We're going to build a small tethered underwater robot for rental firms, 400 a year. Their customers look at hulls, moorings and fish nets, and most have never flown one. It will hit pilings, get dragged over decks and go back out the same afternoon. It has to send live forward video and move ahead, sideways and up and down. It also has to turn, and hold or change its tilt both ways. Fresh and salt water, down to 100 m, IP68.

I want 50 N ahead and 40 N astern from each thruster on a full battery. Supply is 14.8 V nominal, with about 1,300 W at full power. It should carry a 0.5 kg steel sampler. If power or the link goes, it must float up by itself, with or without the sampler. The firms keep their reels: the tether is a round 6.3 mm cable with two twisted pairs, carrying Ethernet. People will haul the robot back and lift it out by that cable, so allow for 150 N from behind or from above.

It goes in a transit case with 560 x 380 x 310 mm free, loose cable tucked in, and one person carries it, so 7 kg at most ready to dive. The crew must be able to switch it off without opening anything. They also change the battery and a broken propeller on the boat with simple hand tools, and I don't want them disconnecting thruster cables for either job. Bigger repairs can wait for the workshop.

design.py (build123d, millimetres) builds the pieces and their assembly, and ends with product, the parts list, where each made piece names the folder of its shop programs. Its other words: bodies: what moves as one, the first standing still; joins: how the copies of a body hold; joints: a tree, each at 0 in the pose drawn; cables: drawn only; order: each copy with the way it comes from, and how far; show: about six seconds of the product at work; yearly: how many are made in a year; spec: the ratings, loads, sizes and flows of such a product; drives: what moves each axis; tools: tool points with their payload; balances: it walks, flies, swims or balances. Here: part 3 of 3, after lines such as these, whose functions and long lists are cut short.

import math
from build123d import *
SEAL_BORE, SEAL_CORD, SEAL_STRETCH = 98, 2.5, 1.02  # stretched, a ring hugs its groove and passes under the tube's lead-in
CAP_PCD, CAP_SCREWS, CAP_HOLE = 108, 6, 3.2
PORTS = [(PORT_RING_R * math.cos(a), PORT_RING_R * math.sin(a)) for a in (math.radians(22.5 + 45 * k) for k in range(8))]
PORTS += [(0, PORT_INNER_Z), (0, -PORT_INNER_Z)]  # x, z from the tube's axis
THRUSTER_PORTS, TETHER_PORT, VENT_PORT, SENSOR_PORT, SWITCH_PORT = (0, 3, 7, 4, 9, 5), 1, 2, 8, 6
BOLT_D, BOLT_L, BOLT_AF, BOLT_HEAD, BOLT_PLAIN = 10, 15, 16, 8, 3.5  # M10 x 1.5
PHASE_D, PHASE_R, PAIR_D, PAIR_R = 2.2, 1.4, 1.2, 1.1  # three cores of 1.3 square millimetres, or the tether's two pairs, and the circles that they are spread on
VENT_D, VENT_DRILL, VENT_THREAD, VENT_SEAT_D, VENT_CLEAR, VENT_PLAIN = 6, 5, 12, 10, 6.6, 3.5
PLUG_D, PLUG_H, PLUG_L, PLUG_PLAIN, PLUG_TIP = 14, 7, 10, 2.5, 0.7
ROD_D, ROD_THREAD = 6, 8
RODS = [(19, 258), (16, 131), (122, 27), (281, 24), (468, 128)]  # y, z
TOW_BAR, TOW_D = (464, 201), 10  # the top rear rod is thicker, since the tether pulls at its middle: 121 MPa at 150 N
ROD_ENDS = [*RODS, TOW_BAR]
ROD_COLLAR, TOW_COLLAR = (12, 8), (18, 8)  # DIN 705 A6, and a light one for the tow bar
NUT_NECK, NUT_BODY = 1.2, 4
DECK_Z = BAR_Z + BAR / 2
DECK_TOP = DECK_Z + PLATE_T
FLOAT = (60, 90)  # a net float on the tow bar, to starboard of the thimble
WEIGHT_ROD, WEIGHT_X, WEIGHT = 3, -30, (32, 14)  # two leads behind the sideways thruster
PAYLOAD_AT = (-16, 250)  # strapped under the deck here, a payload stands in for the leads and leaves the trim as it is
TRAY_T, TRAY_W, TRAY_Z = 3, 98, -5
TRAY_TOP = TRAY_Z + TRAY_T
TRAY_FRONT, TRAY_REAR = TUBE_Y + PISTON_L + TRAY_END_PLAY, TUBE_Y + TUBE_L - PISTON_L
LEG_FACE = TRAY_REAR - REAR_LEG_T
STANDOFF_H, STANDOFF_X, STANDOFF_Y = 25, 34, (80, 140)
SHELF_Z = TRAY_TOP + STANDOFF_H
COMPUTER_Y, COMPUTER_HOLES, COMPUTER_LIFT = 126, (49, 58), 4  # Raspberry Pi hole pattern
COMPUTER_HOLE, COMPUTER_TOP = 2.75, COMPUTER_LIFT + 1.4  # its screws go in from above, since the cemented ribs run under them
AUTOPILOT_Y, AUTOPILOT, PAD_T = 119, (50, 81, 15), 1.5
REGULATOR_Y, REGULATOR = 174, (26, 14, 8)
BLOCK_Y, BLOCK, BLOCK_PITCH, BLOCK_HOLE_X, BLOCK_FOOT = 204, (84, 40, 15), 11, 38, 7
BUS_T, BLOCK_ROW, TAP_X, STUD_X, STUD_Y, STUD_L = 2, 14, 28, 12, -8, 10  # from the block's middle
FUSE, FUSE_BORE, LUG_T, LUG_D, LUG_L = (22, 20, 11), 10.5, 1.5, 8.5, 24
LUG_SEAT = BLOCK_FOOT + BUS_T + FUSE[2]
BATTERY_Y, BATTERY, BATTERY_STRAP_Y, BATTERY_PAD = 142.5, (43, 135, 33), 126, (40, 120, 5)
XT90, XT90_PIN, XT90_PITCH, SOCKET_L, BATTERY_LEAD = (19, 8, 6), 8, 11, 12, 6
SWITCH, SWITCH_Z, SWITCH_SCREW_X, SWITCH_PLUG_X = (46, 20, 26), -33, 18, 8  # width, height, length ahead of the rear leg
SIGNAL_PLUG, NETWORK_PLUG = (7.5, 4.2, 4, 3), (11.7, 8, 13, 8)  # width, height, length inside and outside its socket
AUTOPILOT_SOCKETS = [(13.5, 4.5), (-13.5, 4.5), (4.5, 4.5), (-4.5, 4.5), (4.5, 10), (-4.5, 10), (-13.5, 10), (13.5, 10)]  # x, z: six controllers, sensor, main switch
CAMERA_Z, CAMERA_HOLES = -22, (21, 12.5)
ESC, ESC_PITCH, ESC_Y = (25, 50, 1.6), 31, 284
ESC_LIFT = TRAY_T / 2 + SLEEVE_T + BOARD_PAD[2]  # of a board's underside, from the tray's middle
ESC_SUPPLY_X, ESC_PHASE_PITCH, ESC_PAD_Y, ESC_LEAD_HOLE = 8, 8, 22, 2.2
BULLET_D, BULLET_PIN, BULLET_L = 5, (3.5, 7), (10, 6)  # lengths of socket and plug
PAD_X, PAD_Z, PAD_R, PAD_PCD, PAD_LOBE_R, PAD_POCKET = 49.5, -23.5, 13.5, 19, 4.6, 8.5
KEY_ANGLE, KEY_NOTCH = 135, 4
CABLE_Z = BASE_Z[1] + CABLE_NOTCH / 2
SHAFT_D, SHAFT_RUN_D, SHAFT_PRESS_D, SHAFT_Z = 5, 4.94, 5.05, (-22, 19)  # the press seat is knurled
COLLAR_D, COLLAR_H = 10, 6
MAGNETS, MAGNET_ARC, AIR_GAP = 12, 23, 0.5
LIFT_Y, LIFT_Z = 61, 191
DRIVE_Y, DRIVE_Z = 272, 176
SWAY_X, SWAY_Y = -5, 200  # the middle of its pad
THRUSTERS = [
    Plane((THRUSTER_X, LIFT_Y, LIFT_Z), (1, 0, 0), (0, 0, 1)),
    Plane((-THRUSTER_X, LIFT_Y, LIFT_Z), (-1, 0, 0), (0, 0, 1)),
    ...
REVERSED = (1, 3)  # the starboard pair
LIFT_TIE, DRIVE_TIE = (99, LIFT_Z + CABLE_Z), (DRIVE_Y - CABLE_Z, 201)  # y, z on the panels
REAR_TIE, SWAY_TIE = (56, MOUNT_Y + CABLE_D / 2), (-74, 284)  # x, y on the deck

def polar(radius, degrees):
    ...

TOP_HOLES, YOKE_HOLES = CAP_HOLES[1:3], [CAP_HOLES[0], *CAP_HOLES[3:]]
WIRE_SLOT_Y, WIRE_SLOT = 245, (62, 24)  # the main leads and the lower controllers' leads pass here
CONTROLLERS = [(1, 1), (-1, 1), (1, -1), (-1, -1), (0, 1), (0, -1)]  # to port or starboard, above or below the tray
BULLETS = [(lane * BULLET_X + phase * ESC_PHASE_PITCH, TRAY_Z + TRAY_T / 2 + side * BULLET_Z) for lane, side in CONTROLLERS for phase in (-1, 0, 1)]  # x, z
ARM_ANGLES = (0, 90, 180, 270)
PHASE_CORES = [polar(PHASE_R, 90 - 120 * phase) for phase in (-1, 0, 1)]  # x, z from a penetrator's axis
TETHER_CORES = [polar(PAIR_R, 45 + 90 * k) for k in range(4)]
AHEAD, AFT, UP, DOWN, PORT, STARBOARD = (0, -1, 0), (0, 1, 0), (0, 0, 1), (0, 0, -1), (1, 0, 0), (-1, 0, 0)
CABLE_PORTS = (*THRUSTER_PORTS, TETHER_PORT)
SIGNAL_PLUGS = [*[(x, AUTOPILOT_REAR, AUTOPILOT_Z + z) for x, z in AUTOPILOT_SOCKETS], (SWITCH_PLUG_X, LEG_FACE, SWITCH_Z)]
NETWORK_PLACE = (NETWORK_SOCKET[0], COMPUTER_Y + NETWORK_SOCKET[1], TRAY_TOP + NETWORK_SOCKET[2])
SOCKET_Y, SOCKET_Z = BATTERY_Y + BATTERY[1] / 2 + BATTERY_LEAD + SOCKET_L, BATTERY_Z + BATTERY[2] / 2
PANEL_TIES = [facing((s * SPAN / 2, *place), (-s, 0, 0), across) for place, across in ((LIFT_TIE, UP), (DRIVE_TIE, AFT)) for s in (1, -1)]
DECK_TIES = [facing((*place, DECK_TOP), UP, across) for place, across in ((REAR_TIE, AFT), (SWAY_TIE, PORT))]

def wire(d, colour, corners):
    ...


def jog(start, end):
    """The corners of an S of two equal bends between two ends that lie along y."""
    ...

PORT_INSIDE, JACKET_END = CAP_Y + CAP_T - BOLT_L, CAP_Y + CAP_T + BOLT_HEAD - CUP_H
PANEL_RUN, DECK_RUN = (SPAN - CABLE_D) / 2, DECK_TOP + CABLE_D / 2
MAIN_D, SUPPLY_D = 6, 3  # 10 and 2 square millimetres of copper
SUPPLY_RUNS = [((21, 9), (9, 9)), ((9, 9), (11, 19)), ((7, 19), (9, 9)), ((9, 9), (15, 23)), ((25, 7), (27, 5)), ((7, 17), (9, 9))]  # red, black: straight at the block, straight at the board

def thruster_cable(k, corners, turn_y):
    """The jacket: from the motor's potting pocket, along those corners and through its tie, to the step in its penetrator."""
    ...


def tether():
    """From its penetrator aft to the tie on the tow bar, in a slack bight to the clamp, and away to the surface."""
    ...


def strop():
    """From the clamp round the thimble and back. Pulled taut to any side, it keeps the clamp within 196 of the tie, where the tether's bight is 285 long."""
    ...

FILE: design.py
def outer_cables():
    (lift_y, lift_z), (drive_y, drive_z), (rear_x, rear_y), (sway_x, sway_y) = LIFT_TIE, DRIVE_TIE, REAR_TIE, SWAY_TIE
    spare_loops = ([(138, 172, 166), (198, 158, 184), (206, 170, 230), (160, 200, 275), (146, 228, 308), (154, 250, 340), (122, 276, 354), (84, 310, 338), (62, 345, 306), (42, 395, 250)],
                   [(134, 253, 292), (165, 265, 307), (176, 286, 342), (137, 315, 376), (88, 350, 376), (62, 404, 300), (56, 404, 215)])
    runs = [([(PANEL_RUN, LIFT_Y, lift_z), (PANEL_RUN, lift_y + 27, lift_z), *spare_loops[0]], 395),
            ([(-PANEL_RUN, LIFT_Y, lift_z), (-PANEL_RUN, lift_y + 40, lift_z), (-80, 205, 233), (-72, 330, 228), (-72, 398, 216)], 398),
            ([(PANEL_RUN, drive_y, DRIVE_Z), (PANEL_RUN, drive_y, drive_z + 22), *spare_loops[1]], 404),
            ([(-PANEL_RUN, drive_y, DRIVE_Z), (-PANEL_RUN, drive_y, drive_z + 24), (-146, 320, 224), (-110, 402, 176)], 402),
            ([(0, rear_y, DECK_RUN), (rear_x + 30, rear_y, DECK_RUN), (rear_x + 10, 420, 165)], 420),
            ([(SWAY_X + PAD_Z - CABLE_Z, SWAY_Y, DECK_TOP + 9), (sway_x, sway_y - 24, DECK_RUN), (sway_x, sway_y + 24, DECK_RUN), (sway_x, 400, DECK_TOP + 16)], 400)]
    return [*[thruster_cable(k, *run) for k, run in enumerate(runs)], tether(), strop()]


def controller_wires(k):
    """Two supply leads from the block, the pulse lead from the autopilot, three phases through bullet plugs and the penetrator's potting to the jacket."""
    (lane, side), (port_x, port_z), (pin_x, pin_y, pin_z) = CONTROLLERS[k], PORTS[THRUSTER_PORTS[k]], SIGNAL_PLUGS[k]
    x, face = lane * ESC_PITCH, TRAY_Z + TRAY_T / 2 + side * (ESC_LIFT + ESC[2])
    front, rear, row = ESC_Y - ESC_PAD_Y, ESC_Y + ESC_PAD_Y, BLOCK_Y + BLOCK_ROW + 3.6
    wires = []
    for bus, colour, (first, last) in zip((-1, 1), ("red", "black"), SUPPLY_RUNS[k]):
        way, pad, lug = bus * BLOCK_PITCH * (1.5 + bus * lane), x + bus * side * ESC_SUPPLY_X, TRAY_TOP + BLOCK_FOOT + BUS_T + 3 + 1.5 * side
        wires.append(wire(SUPPLY_D, colour, [(way, row, lug), (way, row + first, lug), (pad, front - last, face + side * 1.5), (pad, front, face + side * 1.5)]))
    drop, z = (x if side > 0 else 0.9 * x), face + side * 0.8
    wires.append(wire(1.5, "white", [(pin_x, pin_y + SIGNAL_PLUG[3], pin_z), (pin_x, row - 4, pin_z), (drop, WIRE_SLOT_Y + 3 + 2 * side, 20), (drop, WIRE_SLOT_Y + 7 + 2 * side, z), (x, front, z)]))
    for phase, colour in ((-1, "blue"), (0, "green"), (1, "white")):
        (socket, z), (dx, dz) = BULLETS[3 * k + phase + 1], PHASE_CORES[phase + 1]
        wires.append(wire(PHASE_D, colour, jog((x + phase * ESC_PHASE_PITCH, rear, face + side * PHASE_D / 2), (socket, TRAY_REAR - BULLET_L[0], z))))
        wires.append(wire(PHASE_D, colour, [*jog((socket, TRAY_REAR + BULLET_L[1], z), (port_x + dx, PORT_INSIDE, port_z + dz))[:3], (port_x + dx, JACKET_END, port_z + dz)]))
    return wires

def power_wires():
    """The heavy leads run in close pairs and stay aft of the block, away from the compass."""
    switch, lug, tap, board = LEG_FACE - SWITCH[2], TRAY_TOP + LUG_SEAT + LUG_D / 2, TRAY_TOP + BLOCK_FOOT + BUS_T + 2, TRAY_TOP + COMPUTER_TOP
    wires = []
    for s, colour in ((-1, "red"), (1, "black")):
        pin, stud, low = s * XT90_PITCH / 2, s * STUD_X, SWITCH_Z - 2
        wires += [wire(MAIN_D, colour, [(pin, y, SOCKET_Z) for y in ends]) for ends in ((BATTERY_Y + BATTERY[1] / 2, SOCKET_Y - SOCKET_L), (SOCKET_Y + XT90[2], switch))]
        wires.append(wire(MAIN_D, colour, [(stud, switch, low), (stud, WIRE_SLOT_Y - 1, low), (stud, WIRE_SLOT_Y - 1, lug), (stud, BLOCK_Y + STUD_Y + LUG_L, lug)]))
        wires.append(wire(1.6, colour, [(s * TAP_X, BLOCK_Y - BLOCK_ROW - 3.6, tap), (s * TAP_X, REGULATOR_Y + 6, tap), (s * (TAP_X - 6), REGULATOR_Y, 3), (s * REGULATOR[0] / 2, REGULATOR_Y, 3)]))
        wires.append(wire(1.6, colour, [(8 + 2 * s, REGULATOR_Y, TRAY_TOP + REGULATOR[2]), (8 + 2 * s, REGULATOR_Y, 19), (24.5, 147.5 + 1.5 * s, 19), (24.5, 147.5 + 1.5 * s, board + 8.5)]))
    return wires


def signal_wires():
    board, sockets, top, out = TRAY_TOP + COMPUTER_TOP, NETWORK_PLACE[1], SHELF_Z + 11, SIGNAL_PLUG[3]
    (tether_x, tether_z), (sensor_x, sensor_z), (knob_x, knob_z) = PORTS[TETHER_PORT], PORTS[SENSOR_PORT], PORTS[SWITCH_PORT]
    (depth_x, rear, depth_z), (sense_x, _, sense_z), (plug_x, _, plug_z) = *SIGNAL_PLUGS[6:8], NETWORK_PLACE
    return [
        wire(2.2, "yellow", [(1, sockets + 1.5, board + 4), (1, 57, board + 4), (-12, 50, 22), (-8, 57, top + 1), (-8, AUTOPILOT_Y - AUTOPILOT[1] / 2, top + 1)]),
        wire(2.2, "#c0306a", [(19, sockets + 1.5, board + 12), (19, 54, board + 12), (37, 54, board + 10), (37, 69, board + 10), (41, 80, board + 10), (41, rear + 6, 18), (30, rear + 14, 30), (30, rear - 8, top), (AUTOPILOT[0] / 2, rear - 12, top)]),
        *[wire(PAIR_D, colour, [(tether_x + dx, y, tether_z + dz) for y in (JACKET_END, PORT_INSIDE - 8)]) for (dx, dz), colour in zip(TETHER_CORES, ("orange", "white", "green", "white"))],
        wire(3.5, "grey", [(tether_x, PORT_INSIDE - 8, tether_z), (tether_x, 300, tether_z), (-28, 255, 29), (-28, 51, 29), (plug_x, 51, plug_z), (plug_x, sockets - NETWORK_PLUG[3], plug_z)]),
        *[wire(1.2, colour, [*jog((sensor_x + a, PORT_INSIDE - 5, sensor_z), (sensor_x + a, TRAY_REAR + 2, 21))[:3], (sensor_x + a, 300, 21), (depth_x + a, 240, depth_z), (depth_x + a, rear + out, depth_z)])
          for a, colour in ((-1.95, "red"), (-0.65, "green"), (0.65, "white"), (1.95, "black"))],
        *[wire(1.2, colour, jog((knob_x + a, PORT_INSIDE - 3, knob_z), (SWITCH_PLUG_X + a, LEG_FACE + out, SWITCH_Z))) for a, colour in ((-1, "red"), (1, "black"))],
        wire(2.2, "orange", [(sense_x + 2, LEG_FACE - SWITCH[2], SWITCH_Z + 5), (sense_x + 2, WIRE_SLOT_Y + 10, SWITCH_Z + 5), (sense_x + 2, WIRE_SLOT_Y + 10, sense_z - 4), (sense_x, BLOCK_Y, sense_z), (sense_x, rear + out, sense_z)]),
        wire(1, "white", [(-8, TRAY_FRONT - 4.5, CAMERA_Z + 12), (-8, TRAY_FRONT - 4.5, SHELF_Z - 3), (-16.5, COMPUTER_Y - 12, SHELF_Z - 3), (-16.5, COMPUTER_Y - 12, board + 5.5)]),
    ]


# ================================================================ assembly
def named(piece, count, k=0):
    """The copies of a piece that belong to the k-th set of that count."""
    return [f"{piece}-{k * count + n + 1}" for n in range(count)]


def put(copies, way=None, travel=0, **more):
    step = {"put": [copies] if isinstance(copies, str) else copies, **more}
    return step | {"from": [round(v, 4) for v in way], "travel": travel} if way else step


def group(name, *steps):
    return {"group": name, "steps": list(steps)}


def propeller_of(k):
    return f"Reversed propeller-{REVERSED.index(k) + 1}" if k in REVERSED else f"Propeller-{k + 1 - sum(r < k for r in REVERSED)}"


def rotor_of(k):
    return [*[f"{piece}-{k + 1}" for piece in ("Shaft", "Rotor base", "Rotor ring", "Collar", "Set screw")], propeller_of(k), *named("Propeller screw", 2, k), *named("Magnet", MAGNETS, k)]


def thruster_joins(k):
    n = k + 1
    return [[f"Shaft-{n}", f"Rotor base-{n}", "press"], [f"Rotor ring-{n}", f"Rotor base-{n}", "press"], *[[m, f"Rotor ring-{n}", "glue"] for m in named("Magnet", MAGNETS, k)],
            [f"Stator core-{n}", f"Motor base-{n}", "glue"], [f"Stator winding-{n}", f"Stator core-{n}", "glue"], [f"Splice potting-{n}", f"Motor base-{n}", "glue"],
            *[[b, f"Motor base-{n}", "press"] for b in named("Sleeve bearing", 2, k)], *[[i, f"Nozzle-{n}", "press"] for i in named("Insert", 4, k)], [f"Tail cone-{n}", f"Nozzle-{n}", "snap"]]


def thruster_steps(k):
    n, nose = k + 1, THRUSTERS[k].z_dir
    out = lambda angle: THRUSTERS[k].x_dir * polar(1, angle)[0] + THRUSTERS[k].y_dir * polar(1, angle)[1]
    front, rear = named("Sleeve bearing", 2, k)
    return [
        group(f"rotor {n}", put(f"Rotor base-{n}"), put(f"Shaft-{n}", -nose, 45), put(f"Rotor ring-{n}", nose, 45), put(named("Magnet", MAGNETS, k), nose, 35)),
        group(f"stator {n}", put(f"Stator core-{n}"), put(f"Stator winding-{n}", in_place="wound")),
        group(f"motor {n}", put(f"Motor base-{n}"), put(f"@stator {n}", -nose, 45), put(f"Splice potting-{n}", in_place="poured"), put(front, nose, 25), put(rear, -nose, 10),
              put(f"@rotor {n}", -nose, 45), put(f"Collar-{n}", nose, 20), put(f"Set screw-{n}", out(KEY_ANGLE), 25), put(propeller_of(k), -nose, 30), put(named("Propeller screw", 2, k), -nose, 10),
              put(f"Nose cone-{n}", nose, 15), put(named("Nose screw", 2, k), nose, 35)),
        group(f"thruster {n}", put(f"Nozzle-{n}"), put(named("Insert", 4, k), out(0), 10), put(f"Tail cone-{n}", -nose, 25), put(f"@motor {n}", nose, 30),
              *[put(copy, out(angle), 15) for copy, angle in zip(named("Arm screw", 4, k), ARM_ANGLES)]),
    ]


def mounting_steps(k, path):
    return [put(f"@thruster {k + 1}", path=path), put(named("Stern screw", 4) if k == 4 else named("Mount screw", 4, min(k, 4)), THRUSTERS[k].x_dir, 15)]


def flange_steps(k):
    return [put(f"Flange-{k + 1}"), put(named("Radial seal", 2, k), in_place="opened")]  # stretched over the piston


def cap_steps(k, cap, way, screws):
    return [put(f"Face seal-{k + 1}", way, 5), put(cap, way, 25), put(screws, way, 20)]


def collar_steps(k, collar, *between):
    """Threads those pieces on a rod between two collars."""
    return [*[put(piece, STARBOARD, 200) for piece in (f"{collar}-1", *between, f"{collar}-2")], put(named("Collar screw", 2, k), AFT, 10)]


def controller_steps(n):
    up = (0, 0, CONTROLLERS[n - 1][1])
    return [put(f"Controller board-{n}"), put(f"Board pad-{n}", -Vector(up), 10), put(f"Thermal pad-{n}", up, 15), put(f"Shrink sleeve-{n}", in_place="threaded"),  # slid on oversize, then shrunk by heat
            put(f"Heat sink-{n}", up, 15)]


CHANNELS = [f"controller {k + 1}" for k in range(6)]
CORE_POTTINGS = [*named("Core potting", len(THRUSTER_PORTS)), "Tether potting-1"]
BLOCK_PARTS = ["Terminal block-1", "Positive bar-1", "Negative bar-1", "Fuse stud-1"]
ROD_SCREWS = [named("Rod screw", len(ROD_ENDS), k) for k in (0, 1)]  # to port, to starboard; the last of each holds the tow bar
ORDER = [
    *[step for k in range(6) for step in thruster_steps(k)],
    group("deck", put(named("Cross bar", 2)), put(named("Slot nut", 10)[1::2], STARBOARD, 140), put(named("Slot nut", 10)[::2], PORT, 140),
          put("Deck-1", UP, 10), put(named("Bar screw", 4), UP, 15), put(named("Cradle", 2), UP, 30), put(named("Bar screw", 4, 1), AHEAD, 15),
          put("Rear mount-1", AFT, 15), put(named("Mount bolt", 2), AFT, 15), put(named("Edge strip", 2), UP, 40), put(named("Foam slab", 2), DOWN, 30)),
    *[group(f"panel {k + 1}", put(f"Side panel-{k + 1}"), put(named("Rod bush", 6, k), way, 10)) for k, way in enumerate((STARBOARD, PORT))],
    group("tow bar", put("Tow bar-1"), *collar_steps(0, "Tow collar", "Thimble-1", "Stern float-1")),
    group("trim rod", put(f"Cross rod-{WEIGHT_ROD + 1}"), *collar_steps(1, "Rod collar", *named("Trim weight", 2))),
    put("@panel 1"), put([copy for k, copy in enumerate(named("Cross rod", len(RODS))) if k != WEIGHT_ROD], STARBOARD, 10),
    put("@trim rod", STARBOARD, 10), put(ROD_SCREWS[0][:-1], PORT, 15),
    put("@deck", STARBOARD, 330), put(named("Bar screw", 2, 4), PORT, 15),
    put("@panel 2", STARBOARD, 10), put(ROD_SCREWS[1][:-1] + named("Bar screw", 2, 5), STARBOARD, 15),
    *mounting_steps(4, [[0, 4, 0], [0, 0, -170]]), *mounting_steps(5, [[0, 0, -140]]),
    *[step for k in (2, 3) for step in mounting_steps(k, [[0, 0, 150]])], *[step for k in (0, 1) for step in mounting_steps(k, [[0, 15, 0], [0, 0, 150]])],
    *[group(name, *controller_steps(k + 1)) for k, name in enumerate(CHANNELS)],
    group("bulkhead", put("Rear leg-1"), put(named("Bullet socket", len(BULLETS)), AHEAD, 15)),
    group("tray", put("Main tray-1"), put("Computer-1", UP, 10), put(named("Computer screw", 4), UP, 20), put(named("Computer nut", 4), DOWN, 10),
          put(named("Standoff", 4), UP, 25), put(named("Tray screw", 4), DOWN, 10), put("Upper tray-1", UP, 10), put(named("Tray screw", 4, 1), UP, 10),
          put("Damping pad-1", UP, 10), put("Autopilot-1", UP, 10), put("Regulator-1", UP, 50),
          put(BLOCK_PARTS, UP, 50), put(named("Block screw", 2), UP, 50), put(named("Block nut", 2), DOWN, 10),
          *[put("@" + name, (0, 0, side), 50) for name, (lane, side) in zip(CHANNELS, CONTROLLERS)], put(named("Cable tie", 3), in_place="tied"),
          put("Tray strip-1", PORT, 10), put("Tray strip-2", STARBOARD, 10), put(named("Tray rib", 2), DOWN, 45),
          put("@bulkhead", AFT, 15), put(named("Root nut", 2), UP, 25), put(named("Root screw", 2), AFT, 20),
          put("Main switch-1", DOWN, 30), put(named("Leg screw", 2, 2), AFT, 15), put("Main fuse-1", UP, 30), put(named("Cable lug", 2), UP, 15), put(named("Stud nut", 2), UP, 15),
          put([*named("Signal plug", 6), "Signal plug-8"], AFT, 10), put("Battery pad-1", DOWN, 50)),
    # Each cable is potted in its penetrator before that goes into the cap; the cap and its leads then hang on the thrusters' cables
    *[group(f"penetrator {n + 1}", put(f"Penetrator-{n + 1}"), put(f"Potting-{n + 1}", in_place="poured"), put(cores, in_place="poured")) for n, cores in enumerate(CORE_POTTINGS)],
    group("cap", put("Rear cap-1"), put(named("Port seal", len(PORTS)), AFT, 5), *[put(f"@penetrator {n + 1}", AFT, 25) for n in range(len(CABLE_PORTS))],
          put(["Vent bolt-1", "Power knob-1", "Pressure sensor-1"], AFT, 25), put(named("Port nut", len(PORTS)), AHEAD, 20)),
    group("front closure", *flange_steps(0), *cap_steps(0, "Window-1", AHEAD, named("Cap screw", CAP_SCREWS))),
    group("shell", put("Tube-1"), put("@front closure", AHEAD, 25)),
    group("camera leg", put("Front leg-1"), put("Camera-1", AHEAD, 10), put(named("Camera screw", 4), AFT, 10)),
    group("chassis", *flange_steps(1), put("@tray", AHEAD, 10),
          *[put(named("Leg screw", 2, k), path=[[0, -12, 0], [0, 0, way]]) for k, way in enumerate((40, -40))],
          put([*named("Bullet plug", len(BULLETS)), "Signal plug-9"], AFT, 35), put("Signal plug-7", AFT, 10), put("Network plug-1", AHEAD, 20),
          *cap_steps(1, "@cap", AFT, named("Cap screw", CAP_SCREWS + len(TOP_HOLES))[CAP_SCREWS:])),
    put("@chassis", UP, 140), put(named("Yoke screw", len(YOKE_HOLES)), AFT, 30),
    # The chassis now stays on the frame. A battery is changed by the next steps, backward and then forward:
    # slacken the straps, open the vent, lever the tube off and draw it ahead, unhook the front leg, unplug, and slide the battery out over the front cradle.
    put(["Battery-1", "Battery socket-1"], AHEAD, 235), put("Battery strap-1", in_place="tied"), put("Battery plug-1", path=[[0, 2 * XT90_PIN, 0], [0, 0, 90]]),
    put("@camera leg", AHEAD, 80), put("@shell", AHEAD, 355), put("Vent seal-1", AFT, 10), put("Vent plug-1", AFT, 15), put(named("Tube strap", 2), in_place="tied"),
    put("@tow bar", AFT, 60), put(ROD_SCREWS[0][-1], PORT, 15), put(ROD_SCREWS[1][-1], STARBOARD, 15),
    put("Tether clamp-1", UP, 80), put([*named("Panel tie", len(PANEL_TIES)), *named("Deck tie", len(DECK_TIES)), "Tether tie-1"], in_place="tied"),
]

JOINS = [
    *[join for k in range(6) for join in thruster_joins(k)],
    *[[f"Edge strip-{n}", f"Cradle-{n}", "glue"] for n in (1, 2)],  # pushed on, with hot glue
    *[[f"Tube strap-{n}", other, "tie"] for n in (1, 2) for other in ("Tube-1", "Deck-1")],  # this and the battery's strap close by hook and loop
    *[[ring, other, "press"] for k in (0, 1) for ring in named("Radial seal", 2, k) for other in ("Tube-1", f"Flange-{k + 1}")],  # the rings' friction and the water's pressure hold the flanges
    *[[resin, f"Penetrator-{n + 1}", "glue"] for n, cores in enumerate(CORE_POTTINGS) for resin in (f"Potting-{n + 1}", cores)],
    ["Rear leg-1", "Main tray-1", "glue"], *[[rib, other, "glue"] for rib in named("Tray rib", 2) for other in ("Main tray-1", "Rear leg-1")],  # ABS cement, along the edges and on the tabs
    ["Front leg-1", "Main tray-1", "snap"],
    *[[tie, f"Side panel-{k % 2 + 1}", "tie"] for k, tie in enumerate(named("Panel tie", len(PANEL_TIES)))], *[[tie, "Deck-1", "tie"] for tie in named("Deck tie", len(DECK_TIES))],
    ["Tether tie-1", "Tow bar-1", "tie"],
    *[[piece, "Main tray-1", "glue"] for piece in ("Regulator-1", "Battery pad-1", *named("Tray strip", 2))],  # adhesive tape
    ["Damping pad-1", "Upper tray-1", "glue"], ["Autopilot-1", "Damping pad-1", "glue"],
    ["Battery strap-1", "Battery-1", "tie"], ["Battery strap-1", "Main tray-1", "tie"],
    ["Battery plug-1", "Battery socket-1", "press"], *[[f"Bullet plug-{n + 1}", f"Bullet socket-{n + 1}", "press"] for n in range(len(BULLETS))],  # sprung contacts that pull apart by hand
    *[[f"Shrink sleeve-{k + 1}", f"Controller board-{k + 1}", "press"] for k in range(6)],  # shrunk on
    *[[f"{a}-{k + 1}", f"{b}-{k + 1}", "glue"] for a, b in (("Thermal pad", "Controller board"), ("Heat sink", "Thermal pad"), ("Board pad", "Controller board")) for k in range(6)],  # the pads are self-adhesive
    *[[f"Cable tie-{k // 4 * 2 + (k < 4) * (k % 2) + 1}", f"{piece}-{k + 1}", "tie"] for piece in ("Shrink sleeve", "Heat sink") for k in range(6)],
    *[[tie, "Main tray-1", "tie"] for tie in named("Cable tie", 3)],
    *[[socket, "Rear leg-1", "glue"] for socket in named("Bullet socket", len(BULLETS))],  # epoxy
    *[[plug, "Autopilot-1", "press"] for plug in named("Signal plug", len(AUTOPILOT_SOCKETS))], ["Signal plug-9", "Main switch-1", "press"], ["Network plug-1", "Computer-1", "press"],
    *[[bush, f"Side panel-{k + 1}", "press"] for k in (0, 1) for bush in named("Rod bush", 6, k)],
    *[[slab, bar, "glue"] for slab in named("Foam slab", 2) for bar in named("Cross bar", 2)],  # marine sealant
    ["Stern float-1", "Tow bar-1", "press"],
]
AXES = ["front port", "front starboard", "port drive", "starboard drive", "rear", "sideways"]


def made(folder, material, finish, **more):
    return {"folder": folder, "material": material, "finish": finish, **more}


def bought(name, material, finish, grams, **more):
    return {"bought": name, "material": material, "finish": finish, "grams": grams, **more}


def thread(male, d, pitch, start, end):
    return {"male": male, "d": d, "pitch": pitch, "from": list(start), "to": list(end)}


def spin(*turns, seconds=1.5):
    return {"move": {axis: 360 * n for axis, n in zip(AXES, turns)}, "seconds": seconds, "steady": True}


ALUMINIUM, STAINLESS, BLACK, ANODISED, RED = "aluminium 6061-T6", "stainless steel 316", "black plastic", "black anodised", "red anodised"
BUS_BLOCK = "two-pole bus bar terminal block 150 A, with an isolated M8 stud for an MRBF fuse on plus, an M8 stud on minus, and four 50 A screws a pole"
BOLT_THREAD = thread(True, BOLT_D, 1.5, (0, 0, -BOLT_PLAIN), (0, 0, -BOLT_L))

product = {
    "name": "Six-thruster underwater vehicle",
    "yearly": 400,
    "pieces": {
        "Side panel": made("side_panel", "ABS", BLACK),
        "Deck": made("deck", "ABS", BLACK),
        "Cradle": made("cradle", "ABS", BLACK),
        "Rear mount": made("rear_mount", "ABS", BLACK),
        "Cross bar": made("cross_bar", "aluminium 6063-T6", ANODISED),
        "Cross rod": made("cross_rod", ALUMINIUM, ANODISED),
        "Tow bar": made("tow_bar", ALUMINIUM, ANODISED),
        "Tube": made("tube", "acrylic", "clear"),
        "Flange": made("flange", ALUMINIUM, ANODISED),
        "Window": made("window", "acrylic", "clear"),
        "Rear cap": made("rear_cap", ALUMINIUM, ANODISED),
        "Penetrator": made("penetrator", ALUMINIUM, RED, threads=[BOLT_THREAD]),
        "Vent bolt": made("vent_bolt", ALUMINIUM, RED, threads=[BOLT_THREAD, thread(False, VENT_D, 1, (0, 0, BOLT_HEAD - VENT_PLAIN), (0, 0, BOLT_HEAD - VENT_THREAD))]),
        "Vent plug": made("vent_plug", ALUMINIUM, ANODISED, threads=[thread(True, VENT_D, 1, (0, 0, -PLUG_PLAIN), (0, 0, -PLUG_L))]),
        "Main tray": made("main_tray", "ABS", BLACK),
        "Tray rib": made("tray_rib", "ABS", BLACK),
        "Upper tray": made("upper_tray", "acrylic", "white plastic"),
        "Front leg": made("front_leg", "acrylic", BLACK),
        "Rear leg": made("rear_leg", "ABS", BLACK),
        "Controller board": made("controller_board", "FR4", "blue plastic"),
        "Nozzle": made("nozzle", "PC", BLACK),
        "Motor base": made("motor_base", "PC", BLACK),
        "Nose cone": made("nose_cone", "PC", BLACK),
        "Tail cone": made("tail_cone", "PC", BLACK),
        "Propeller": made("propeller", "PC", "#3f8fd8 plastic"),
        "Reversed propeller": made("reversed_propeller", "PC", "#3f8fd8 plastic"),
        "Rotor base": made("rotor_base", ALUMINIUM, ANODISED),
        "Rotor ring": made("rotor_ring", "mild steel S235", "black paint"),
        "Shaft": made("shaft", STAINLESS, "stainless steel"),
        "Stator core": bought("stator lamination stack 28 x 14, 9 teeth, epoxy coated", "electrical steel M270-35A", "dark green paint", 32),
        "Stator winding": bought("coils of enamelled copper wire, three phases in star, potted in epoxy, 16 V 25 A 350 W", "copper", "copper", 20),
        "Splice potting": bought("marine epoxy resin", "epoxy", BLACK, 2),
        "Magnet": bought("neodymium arc magnet 14 x 6 x 2, plated and epoxy coated", "neodymium", "nickel", 1.3),
        "Sleeve bearing": bought("flanged plastic sleeve bearing 5 x 7 x 4 for use under water, grooved flange", "acetal (POM)", "dark grey plastic", 0.2),
        "Collar": bought("shaft collar DIN 705 A5, stainless", STAINLESS, "stainless steel", 2.7, threads=[thread(False, 3, 0.5, (COLLAR_D / 2, 0, COLLAR_H / 2), (SHAFT_D / 2, 0, COLLAR_H / 2))]),
        "Set screw": {"bought": "ISO4026 M3x3", "material": STAINLESS, "finish": "stainless steel"},  # with a nylon locking patch
        "Insert": {"bought": "INSERT M3x5"},
        "Arm screw": bought("countersunk thread-forming screw for plastics 2.5 x 8, stainless", STAINLESS, "stainless steel", 0.3, threads=[thread(True, 2.5, -1.12, (0, 0, -1.25), (0, 0, -8))]),
        "Nose screw": {"bought": "TAPPING 2.9x13", "material": STAINLESS, "finish": "stainless steel"},
        "Propeller screw": {"bought": "ISO7380 M3x6", "material": STAINLESS, "finish": "stainless steel"},  # with a nylon locking patch
        "Mount screw": {"bought": "ISO7380 M3x10", "material": STAINLESS, "finish": "stainless steel"},  # with a nylon locking patch
        "Stern screw": {"bought": "ISO7380 M3x12", "material": STAINLESS, "finish": "stainless steel"},  # with a nylon locking patch
        "Bar screw": {"bought": "ISO7045 M5x12", "material": "acetal (POM)", "finish": "light grey plastic"},
        "Mount bolt": {"bought": "ISO7380 M5x14", "material": STAINLESS, "finish": "stainless steel"},  # with a nylon locking patch
        "Slot nut": bought("slot nut M5 for 20 series profile, stainless", STAINLESS, "stainless steel", 2, threads=[thread(False, 5, 0.8, (0, 0, NUT_NECK), (0, 0, -NUT_BODY))]),
        "Rod screw": {"bought": "ISO7380 M4x12", "material": STAINLESS, "finish": "stainless steel"},  # with a sealing and locking patch
        "Rod bush": bought("flanged compression limiter 4.2 x 6 x 5, flange 10 x 1, knurled", ALUMINIUM, ANODISED, 0.4),
        "Rod collar": bought("shaft collar DIN 705 A6, stainless", STAINLESS, "stainless steel", 5, threads=[thread(False, 4, 0.7, (ROD_COLLAR[0] / 2, 0, ROD_COLLAR[1] / 2), (ROD_D / 2, 0, ROD_COLLAR[1] / 2))]),
        "Tow collar": bought("shaft collar 10 x 18 x 8, anodised aluminium", ALUMINIUM, ANODISED, 3.7, threads=[thread(False, 4, 0.7, (TOW_COLLAR[0] / 2, 0, TOW_COLLAR[1] / 2), (TOW_D / 2, 0, TOW_COLLAR[1] / 2))]),
        "Collar screw": {"bought": "ISO4026 M4x4", "material": STAINLESS, "finish": "stainless steel"},
        "Foam slab": bought("rigid closed-cell PVC buoyancy board for 100 m, 130 kg/m3, cut to 73 x 202 x 22", "PVC", BLACK, 42),
        "Stern float": bought("rigid PVC net float for 100 m, 60 x 90, bore 10", "PVC", BLACK, 32),
        "Trim weight": bought("barrel lead 32 x 14, bore 6.2, plastic coated", "lead", BLACK, 118),
        "Edge strip": bought("rubber U edge trim for 6 mm sheet, 120 long", "rubber EPDM", "black rubber", 3),
        "Tube strap": bought("hook-and-loop strap 20 x 550", "fabric", "black fabric", 8),
        "Thimble": bought("nylon sheave 28 x 8, bore 10.2, for 3 mm line", "PA6", BLACK, 3.6),
        "Tether clamp": bought("cable strain-relief clamp for a 6.3 cable and a 3 mm strop, 22 long, stainless, rubber lined, holds 300 N", STAINLESS, "stainless steel", 8),
        **{tie: bought("cable tie 3.6 x 100, black", "PA6", BLACK, 0.3) for tie in ("Panel tie", "Deck tie")},
        "Tether tie": bought("two-loop cross cable tie 3.6, black", "PA6", BLACK, 0.4),
        "Radial seal": {"bought": f"ORING {SEAL_BORE}x{SEAL_CORD}", "material": "rubber NBR"},  # drawn as stretched in its groove
        "Face seal": {"bought": "ORING 94x2", "material": "rubber NBR"},
        "Port seal": {"bought": "ORING 10x1.5", "material": "rubber NBR"},
        "Vent seal": {"bought": "ORING 6x1.5", "material": "rubber NBR"},
        "Cap screw": {"bought": "ISO4762 M3x16", "material": STAINLESS, "finish": "stainless steel"},  # finger tight, 0.1 N m: the water closes the face seal
        "Yoke screw": {"bought": "ISO4762 M3x25", "material": STAINLESS, "finish": "stainless steel"},  # with a nylon locking patch
        "Port nut": {"bought": "ISO4035 M10", "material": ALUMINIUM, "finish": RED},
        "Potting": bought("marine epoxy resin", "epoxy", "grey plastic", 0.4),
        "Core potting": bought("marine epoxy resin", "epoxy", "grey plastic", 0.4),
        "Tether potting": bought("marine epoxy resin", "epoxy", "grey plastic", 0.5),
        "Pressure sensor": bought("pressure sensor 30 bar, I2C, 3.3 V, in an M10 bulkhead bolt", ALUMINIUM, RED, 8, threads=[BOLT_THREAD]),
        "Power knob": bought("sealed rotary switch 1 A 30 V for 300 m, in an M10 bulkhead bolt", ALUMINIUM, RED, 9, threads=[BOLT_THREAD]),
        "Main switch": bought("solid-state battery switch 26 V 150 A with soft start, remote input, and voltage and current outputs", "PA6 V0", BLACK, 36,
                              threads=[thread(False, 3, 0.5, (s * SWITCH_SCREW_X, 0, 0), (s * SWITCH_SCREW_X, 0, 7)) for s in (1, -1)]),
        "Leg screw": {"bought": "ISO7380 M3x10", "material": STAINLESS, "finish": "stainless steel"},
        "Root screw": {"bought": "ISO7380 M3x14"},
        "Root nut": {"bought": "ISO4032 M3"},
        "Standoff": bought("hexagon standoff M3 x 25, female both ends", ALUMINIUM, "aluminium", 1.5, threads=[thread(False, 3, 0.5, (0, 0, z), (0, 0, z + way)) for z, way in ((0, 7), (STANDOFF_H, -7))]),
        "Tray screw": {"bought": "ISO7380 M3x6", "material": STAINLESS, "finish": "stainless steel"},
        "Computer": bought("single-board computer 85 x 56 with Ethernet, 5 V 6 W, on M2.5 spacers", "FR4", "green paint", 48),
        "Computer screw": {"bought": "ISO7045 M2.5x12", "material": "PA6", "finish": "white plastic"},
        "Computer nut": {"bought": "ISO4032 M2.5", "material": "PA6", "finish": "white plastic"},
        "Tray strip": bought("self-adhesive foam strip 2.5 x 3 x 200", "foam", "black foam", 0.3),
        "Damping pad": bought("double-sided foam tape 40 x 60 x 1.5", "foam", "grey foam", 1),
        "Autopilot": bought("autopilot with gyros, accelerometers and compass, 5 V 1.5 W", "ABS", "light grey plastic", 38),
        "Camera": bought("wide-angle camera module 25 x 24, 3.3 V 1 W, on M2 spacers", "FR4", "dark grey plastic", 8,
                         threads=[thread(False, 2, 0.4, (a * CAMERA_HOLES[0], b * CAMERA_HOLES[1], 0), (a * CAMERA_HOLES[0], b * CAMERA_HOLES[1], 5)) for a in (0.5, -0.5) for b in (0.5, -0.5)]),
        "Camera screw": {"bought": "ISO7045 M2x6"},
        "Regulator": bought("step-down regulator module 6 to 26 V in, 5 V 3 A out, with a 3 A input fuse", "FR4", "dark blue plastic", 6),
        "Terminal block": bought(BUS_BLOCK, "PA6 V0", BLACK, 27),
        "Positive bar": bought(BUS_BLOCK, "brass", "tin", 12),
        "Negative bar": bought(BUS_BLOCK, "brass", "tin", 21, threads=[thread(True, 8, 1.25, (STUD_X, STUD_Y, LUG_SEAT), (STUD_X, STUD_Y, LUG_SEAT + STUD_L))]),
        "Fuse stud": bought(BUS_BLOCK, STAINLESS, "stainless steel", 10, threads=[thread(True, 8, 1.25, (-STUD_X, STUD_Y, LUG_SEAT - 1), (-STUD_X, STUD_Y, LUG_SEAT + STUD_L))]),
        "Main fuse": bought("MRBF terminal fuse 90 A 58 V for an M8 stud", "PA6 V0", "white plastic", 14),
        "Cable lug": bought("crimp ring lug M8 for 10 mm2, tinned, 100 A", "copper", "tin", 4),
        "Stud nut": bought("insulating nut M8 for terminal fuses", STAINLESS, BLACK, 4, threads=[thread(False, 8, 1.25, (0, 0, 0), (0, 0, 6.8))]),
        "Signal plug": bought("keyed signal plug, up to four poles at 1.25 mm pitch", "PA6", "white plastic", 0.2),
        "Network plug": bought("RJ45 plug", "PC", "light grey plastic", 1.5),
        "Block screw": {"bought": "ISO7380 M3x14"},
        "Block nut": {"bought": "ISO4032 M3"},
        "Battery": bought("lithium polymer battery 4S 14.8 V 5 Ah 40C, with protection, thermistor and two leads", "ABS", "dark blue plastic", 443),
        "Battery socket": bought("XT90 socket, keyed, soldered to the two leads", "PA6", "yellow plastic", 7),  # it comes with the battery
        "Battery pad": bought("self-adhesive foam pad 40 x 120 x 5", "foam", "grey foam", 2),
        "Battery strap": bought("hook-and-loop strap 20 x 250", "fabric", "black fabric", 3),
        "Battery plug": bought("XT90 battery plug, keyed", "PA6", "yellow plastic", 7),
        "Heat sink": bought("finned aluminium heat sink 22 x 20 x 10", "aluminium 6063-T6", ANODISED, 5),
        "Thermal pad": bought("self-adhesive thermal gap pad 22 x 20 x 1.5, 3 W/mK, insulating", "silicone", "light grey plastic", 1),
        "Board pad": bought("self-adhesive silicone pad 22 x 11 x 2", "silicone", "light grey plastic", 0.6),
        "Shrink sleeve": bought("clear polyester heat-shrink sleeve, 125 C, 39 long", "PET", "clear", 1.2, flexible=True),
        "Bullet socket": bought("3.5 mm bullet socket, 40 A, gold plated, in heat-shrink", "brass", BLACK, 0.5),
        "Bullet plug": bought("3.5 mm sprung bullet plug, 40 A, gold plated, in heat-shrink", "brass", BLACK, 0.5),
        "Cable tie": bought("cable tie 3.6 x 200", "PA6", BLACK, 0.5),
    },
    "bodies": {"hull": ["Side panel-1"], **{f"{axis} rotor": rotor_of(k) for k, axis in enumerate(AXES)}},
    "joins": JOINS,
    "joints": [{"name": axis, "type": "hinge", "on": "hull", "moves": f"{axis} rotor", "at": list(place.origin), "axis": list(place.z_dir)} for axis, place in zip(AXES, THRUSTERS)],
    # Direct drive, 3,800 rpm at 16 V: 50 N ahead and 40 N astern from each thruster.
    "drives": [{"joint": axis, "by": [f"Stator core-{k + 1}", f"Rotor ring-{k + 1}"], "rated": 0.35, "peak": 0.5, "speed": 22800, "brake": False} for k, axis in enumerate(AXES)],
    "tools": [{"on": "Deck-1", "at": [*PAYLOAD_AT, DECK_Z], "payload_kg": 0.5}],
    # With its cables it weighs 6.02 kg and displaces 6.29 litres: it rises with 2.6 N, level within 3 degrees, its weight 12 mm under its buoyancy.
    # Float and leads slide along their rods to trim it. With the leads off it lifts a steel payload of 0.5 kg by only 0.5 N in fresh water, still level; with them on it sinks.
    "balances": True,
    # Battery rail, 14.8 V, 90 A: battery, keyed plug, main switch (150 A), 90 A fuse, terminal block (150 A; positive to starboard, negative to port).
    #   The fuse stands on an isolated, sleeved stud: its lug reaches the positive bar through the fuse alone.
    #   The power knob in the rear cap works the main switch from outside and cuts every rail.
    #   The switch reports volts and amperes to the autopilot (orange lead), which holds the sum to 90 A and shows the charge left.
    #   Each of the six controller boards takes a red and a black lead from the block, limits itself to 25 A and sends three phases through bullet plugs (40 A) and a penetrator to one stator.
    # 5 V rail, 3 A: regulator with its own fuse, from the block, to the computer; on by USB to the autopilot and by ribbon to the camera.
    # Signals: autopilot to each controller, pulses of 1,100 to 1,900 us; pressure sensor to autopilot, I2C (3.3 V, clock, data, ground); tether to computer, Ethernet.
    # There are no brakes or encoders. Under water the stop is the pilot's disarm button; a lost link or lost pulses set all six drives to neutral, and it floats up.
    "cables": [*outer_cables(), *[w for k in range(6) for w in controller_wires(k)], *power_wires(), *signal_wires()],
    "order": ORDER,
    "show": [spin(2, -2, 0, 0, 2, 0), spin(2.5, -2.5, -2, 2, 2.5, 0), spin(3, -3, -4, 0, 3, 0), spin(1, -1, -4, 0, 1, 2)],
    "spec": {"size": [335, TOW_BAR[0] + FLOAT[0] / 2, 272], "grams": 6020, "volts": 14.8, "watts": 1300, "ip": 68,
             "loads": [{"on": propeller_of(k), "newtons": 50, "way": list(THRUSTERS[k].z_dir), "at": list(THRUSTERS[k].from_local_coords((0, 0, SHAFT_Z[0])))} for k in (0, 4)]
             + [{"on": "Thimble-1", "newtons": 150, "way": list(way), "at": [0, *TOW_BAR]} for way in (AFT, UP)]},  # the tether hauls it in, or lifts it
}
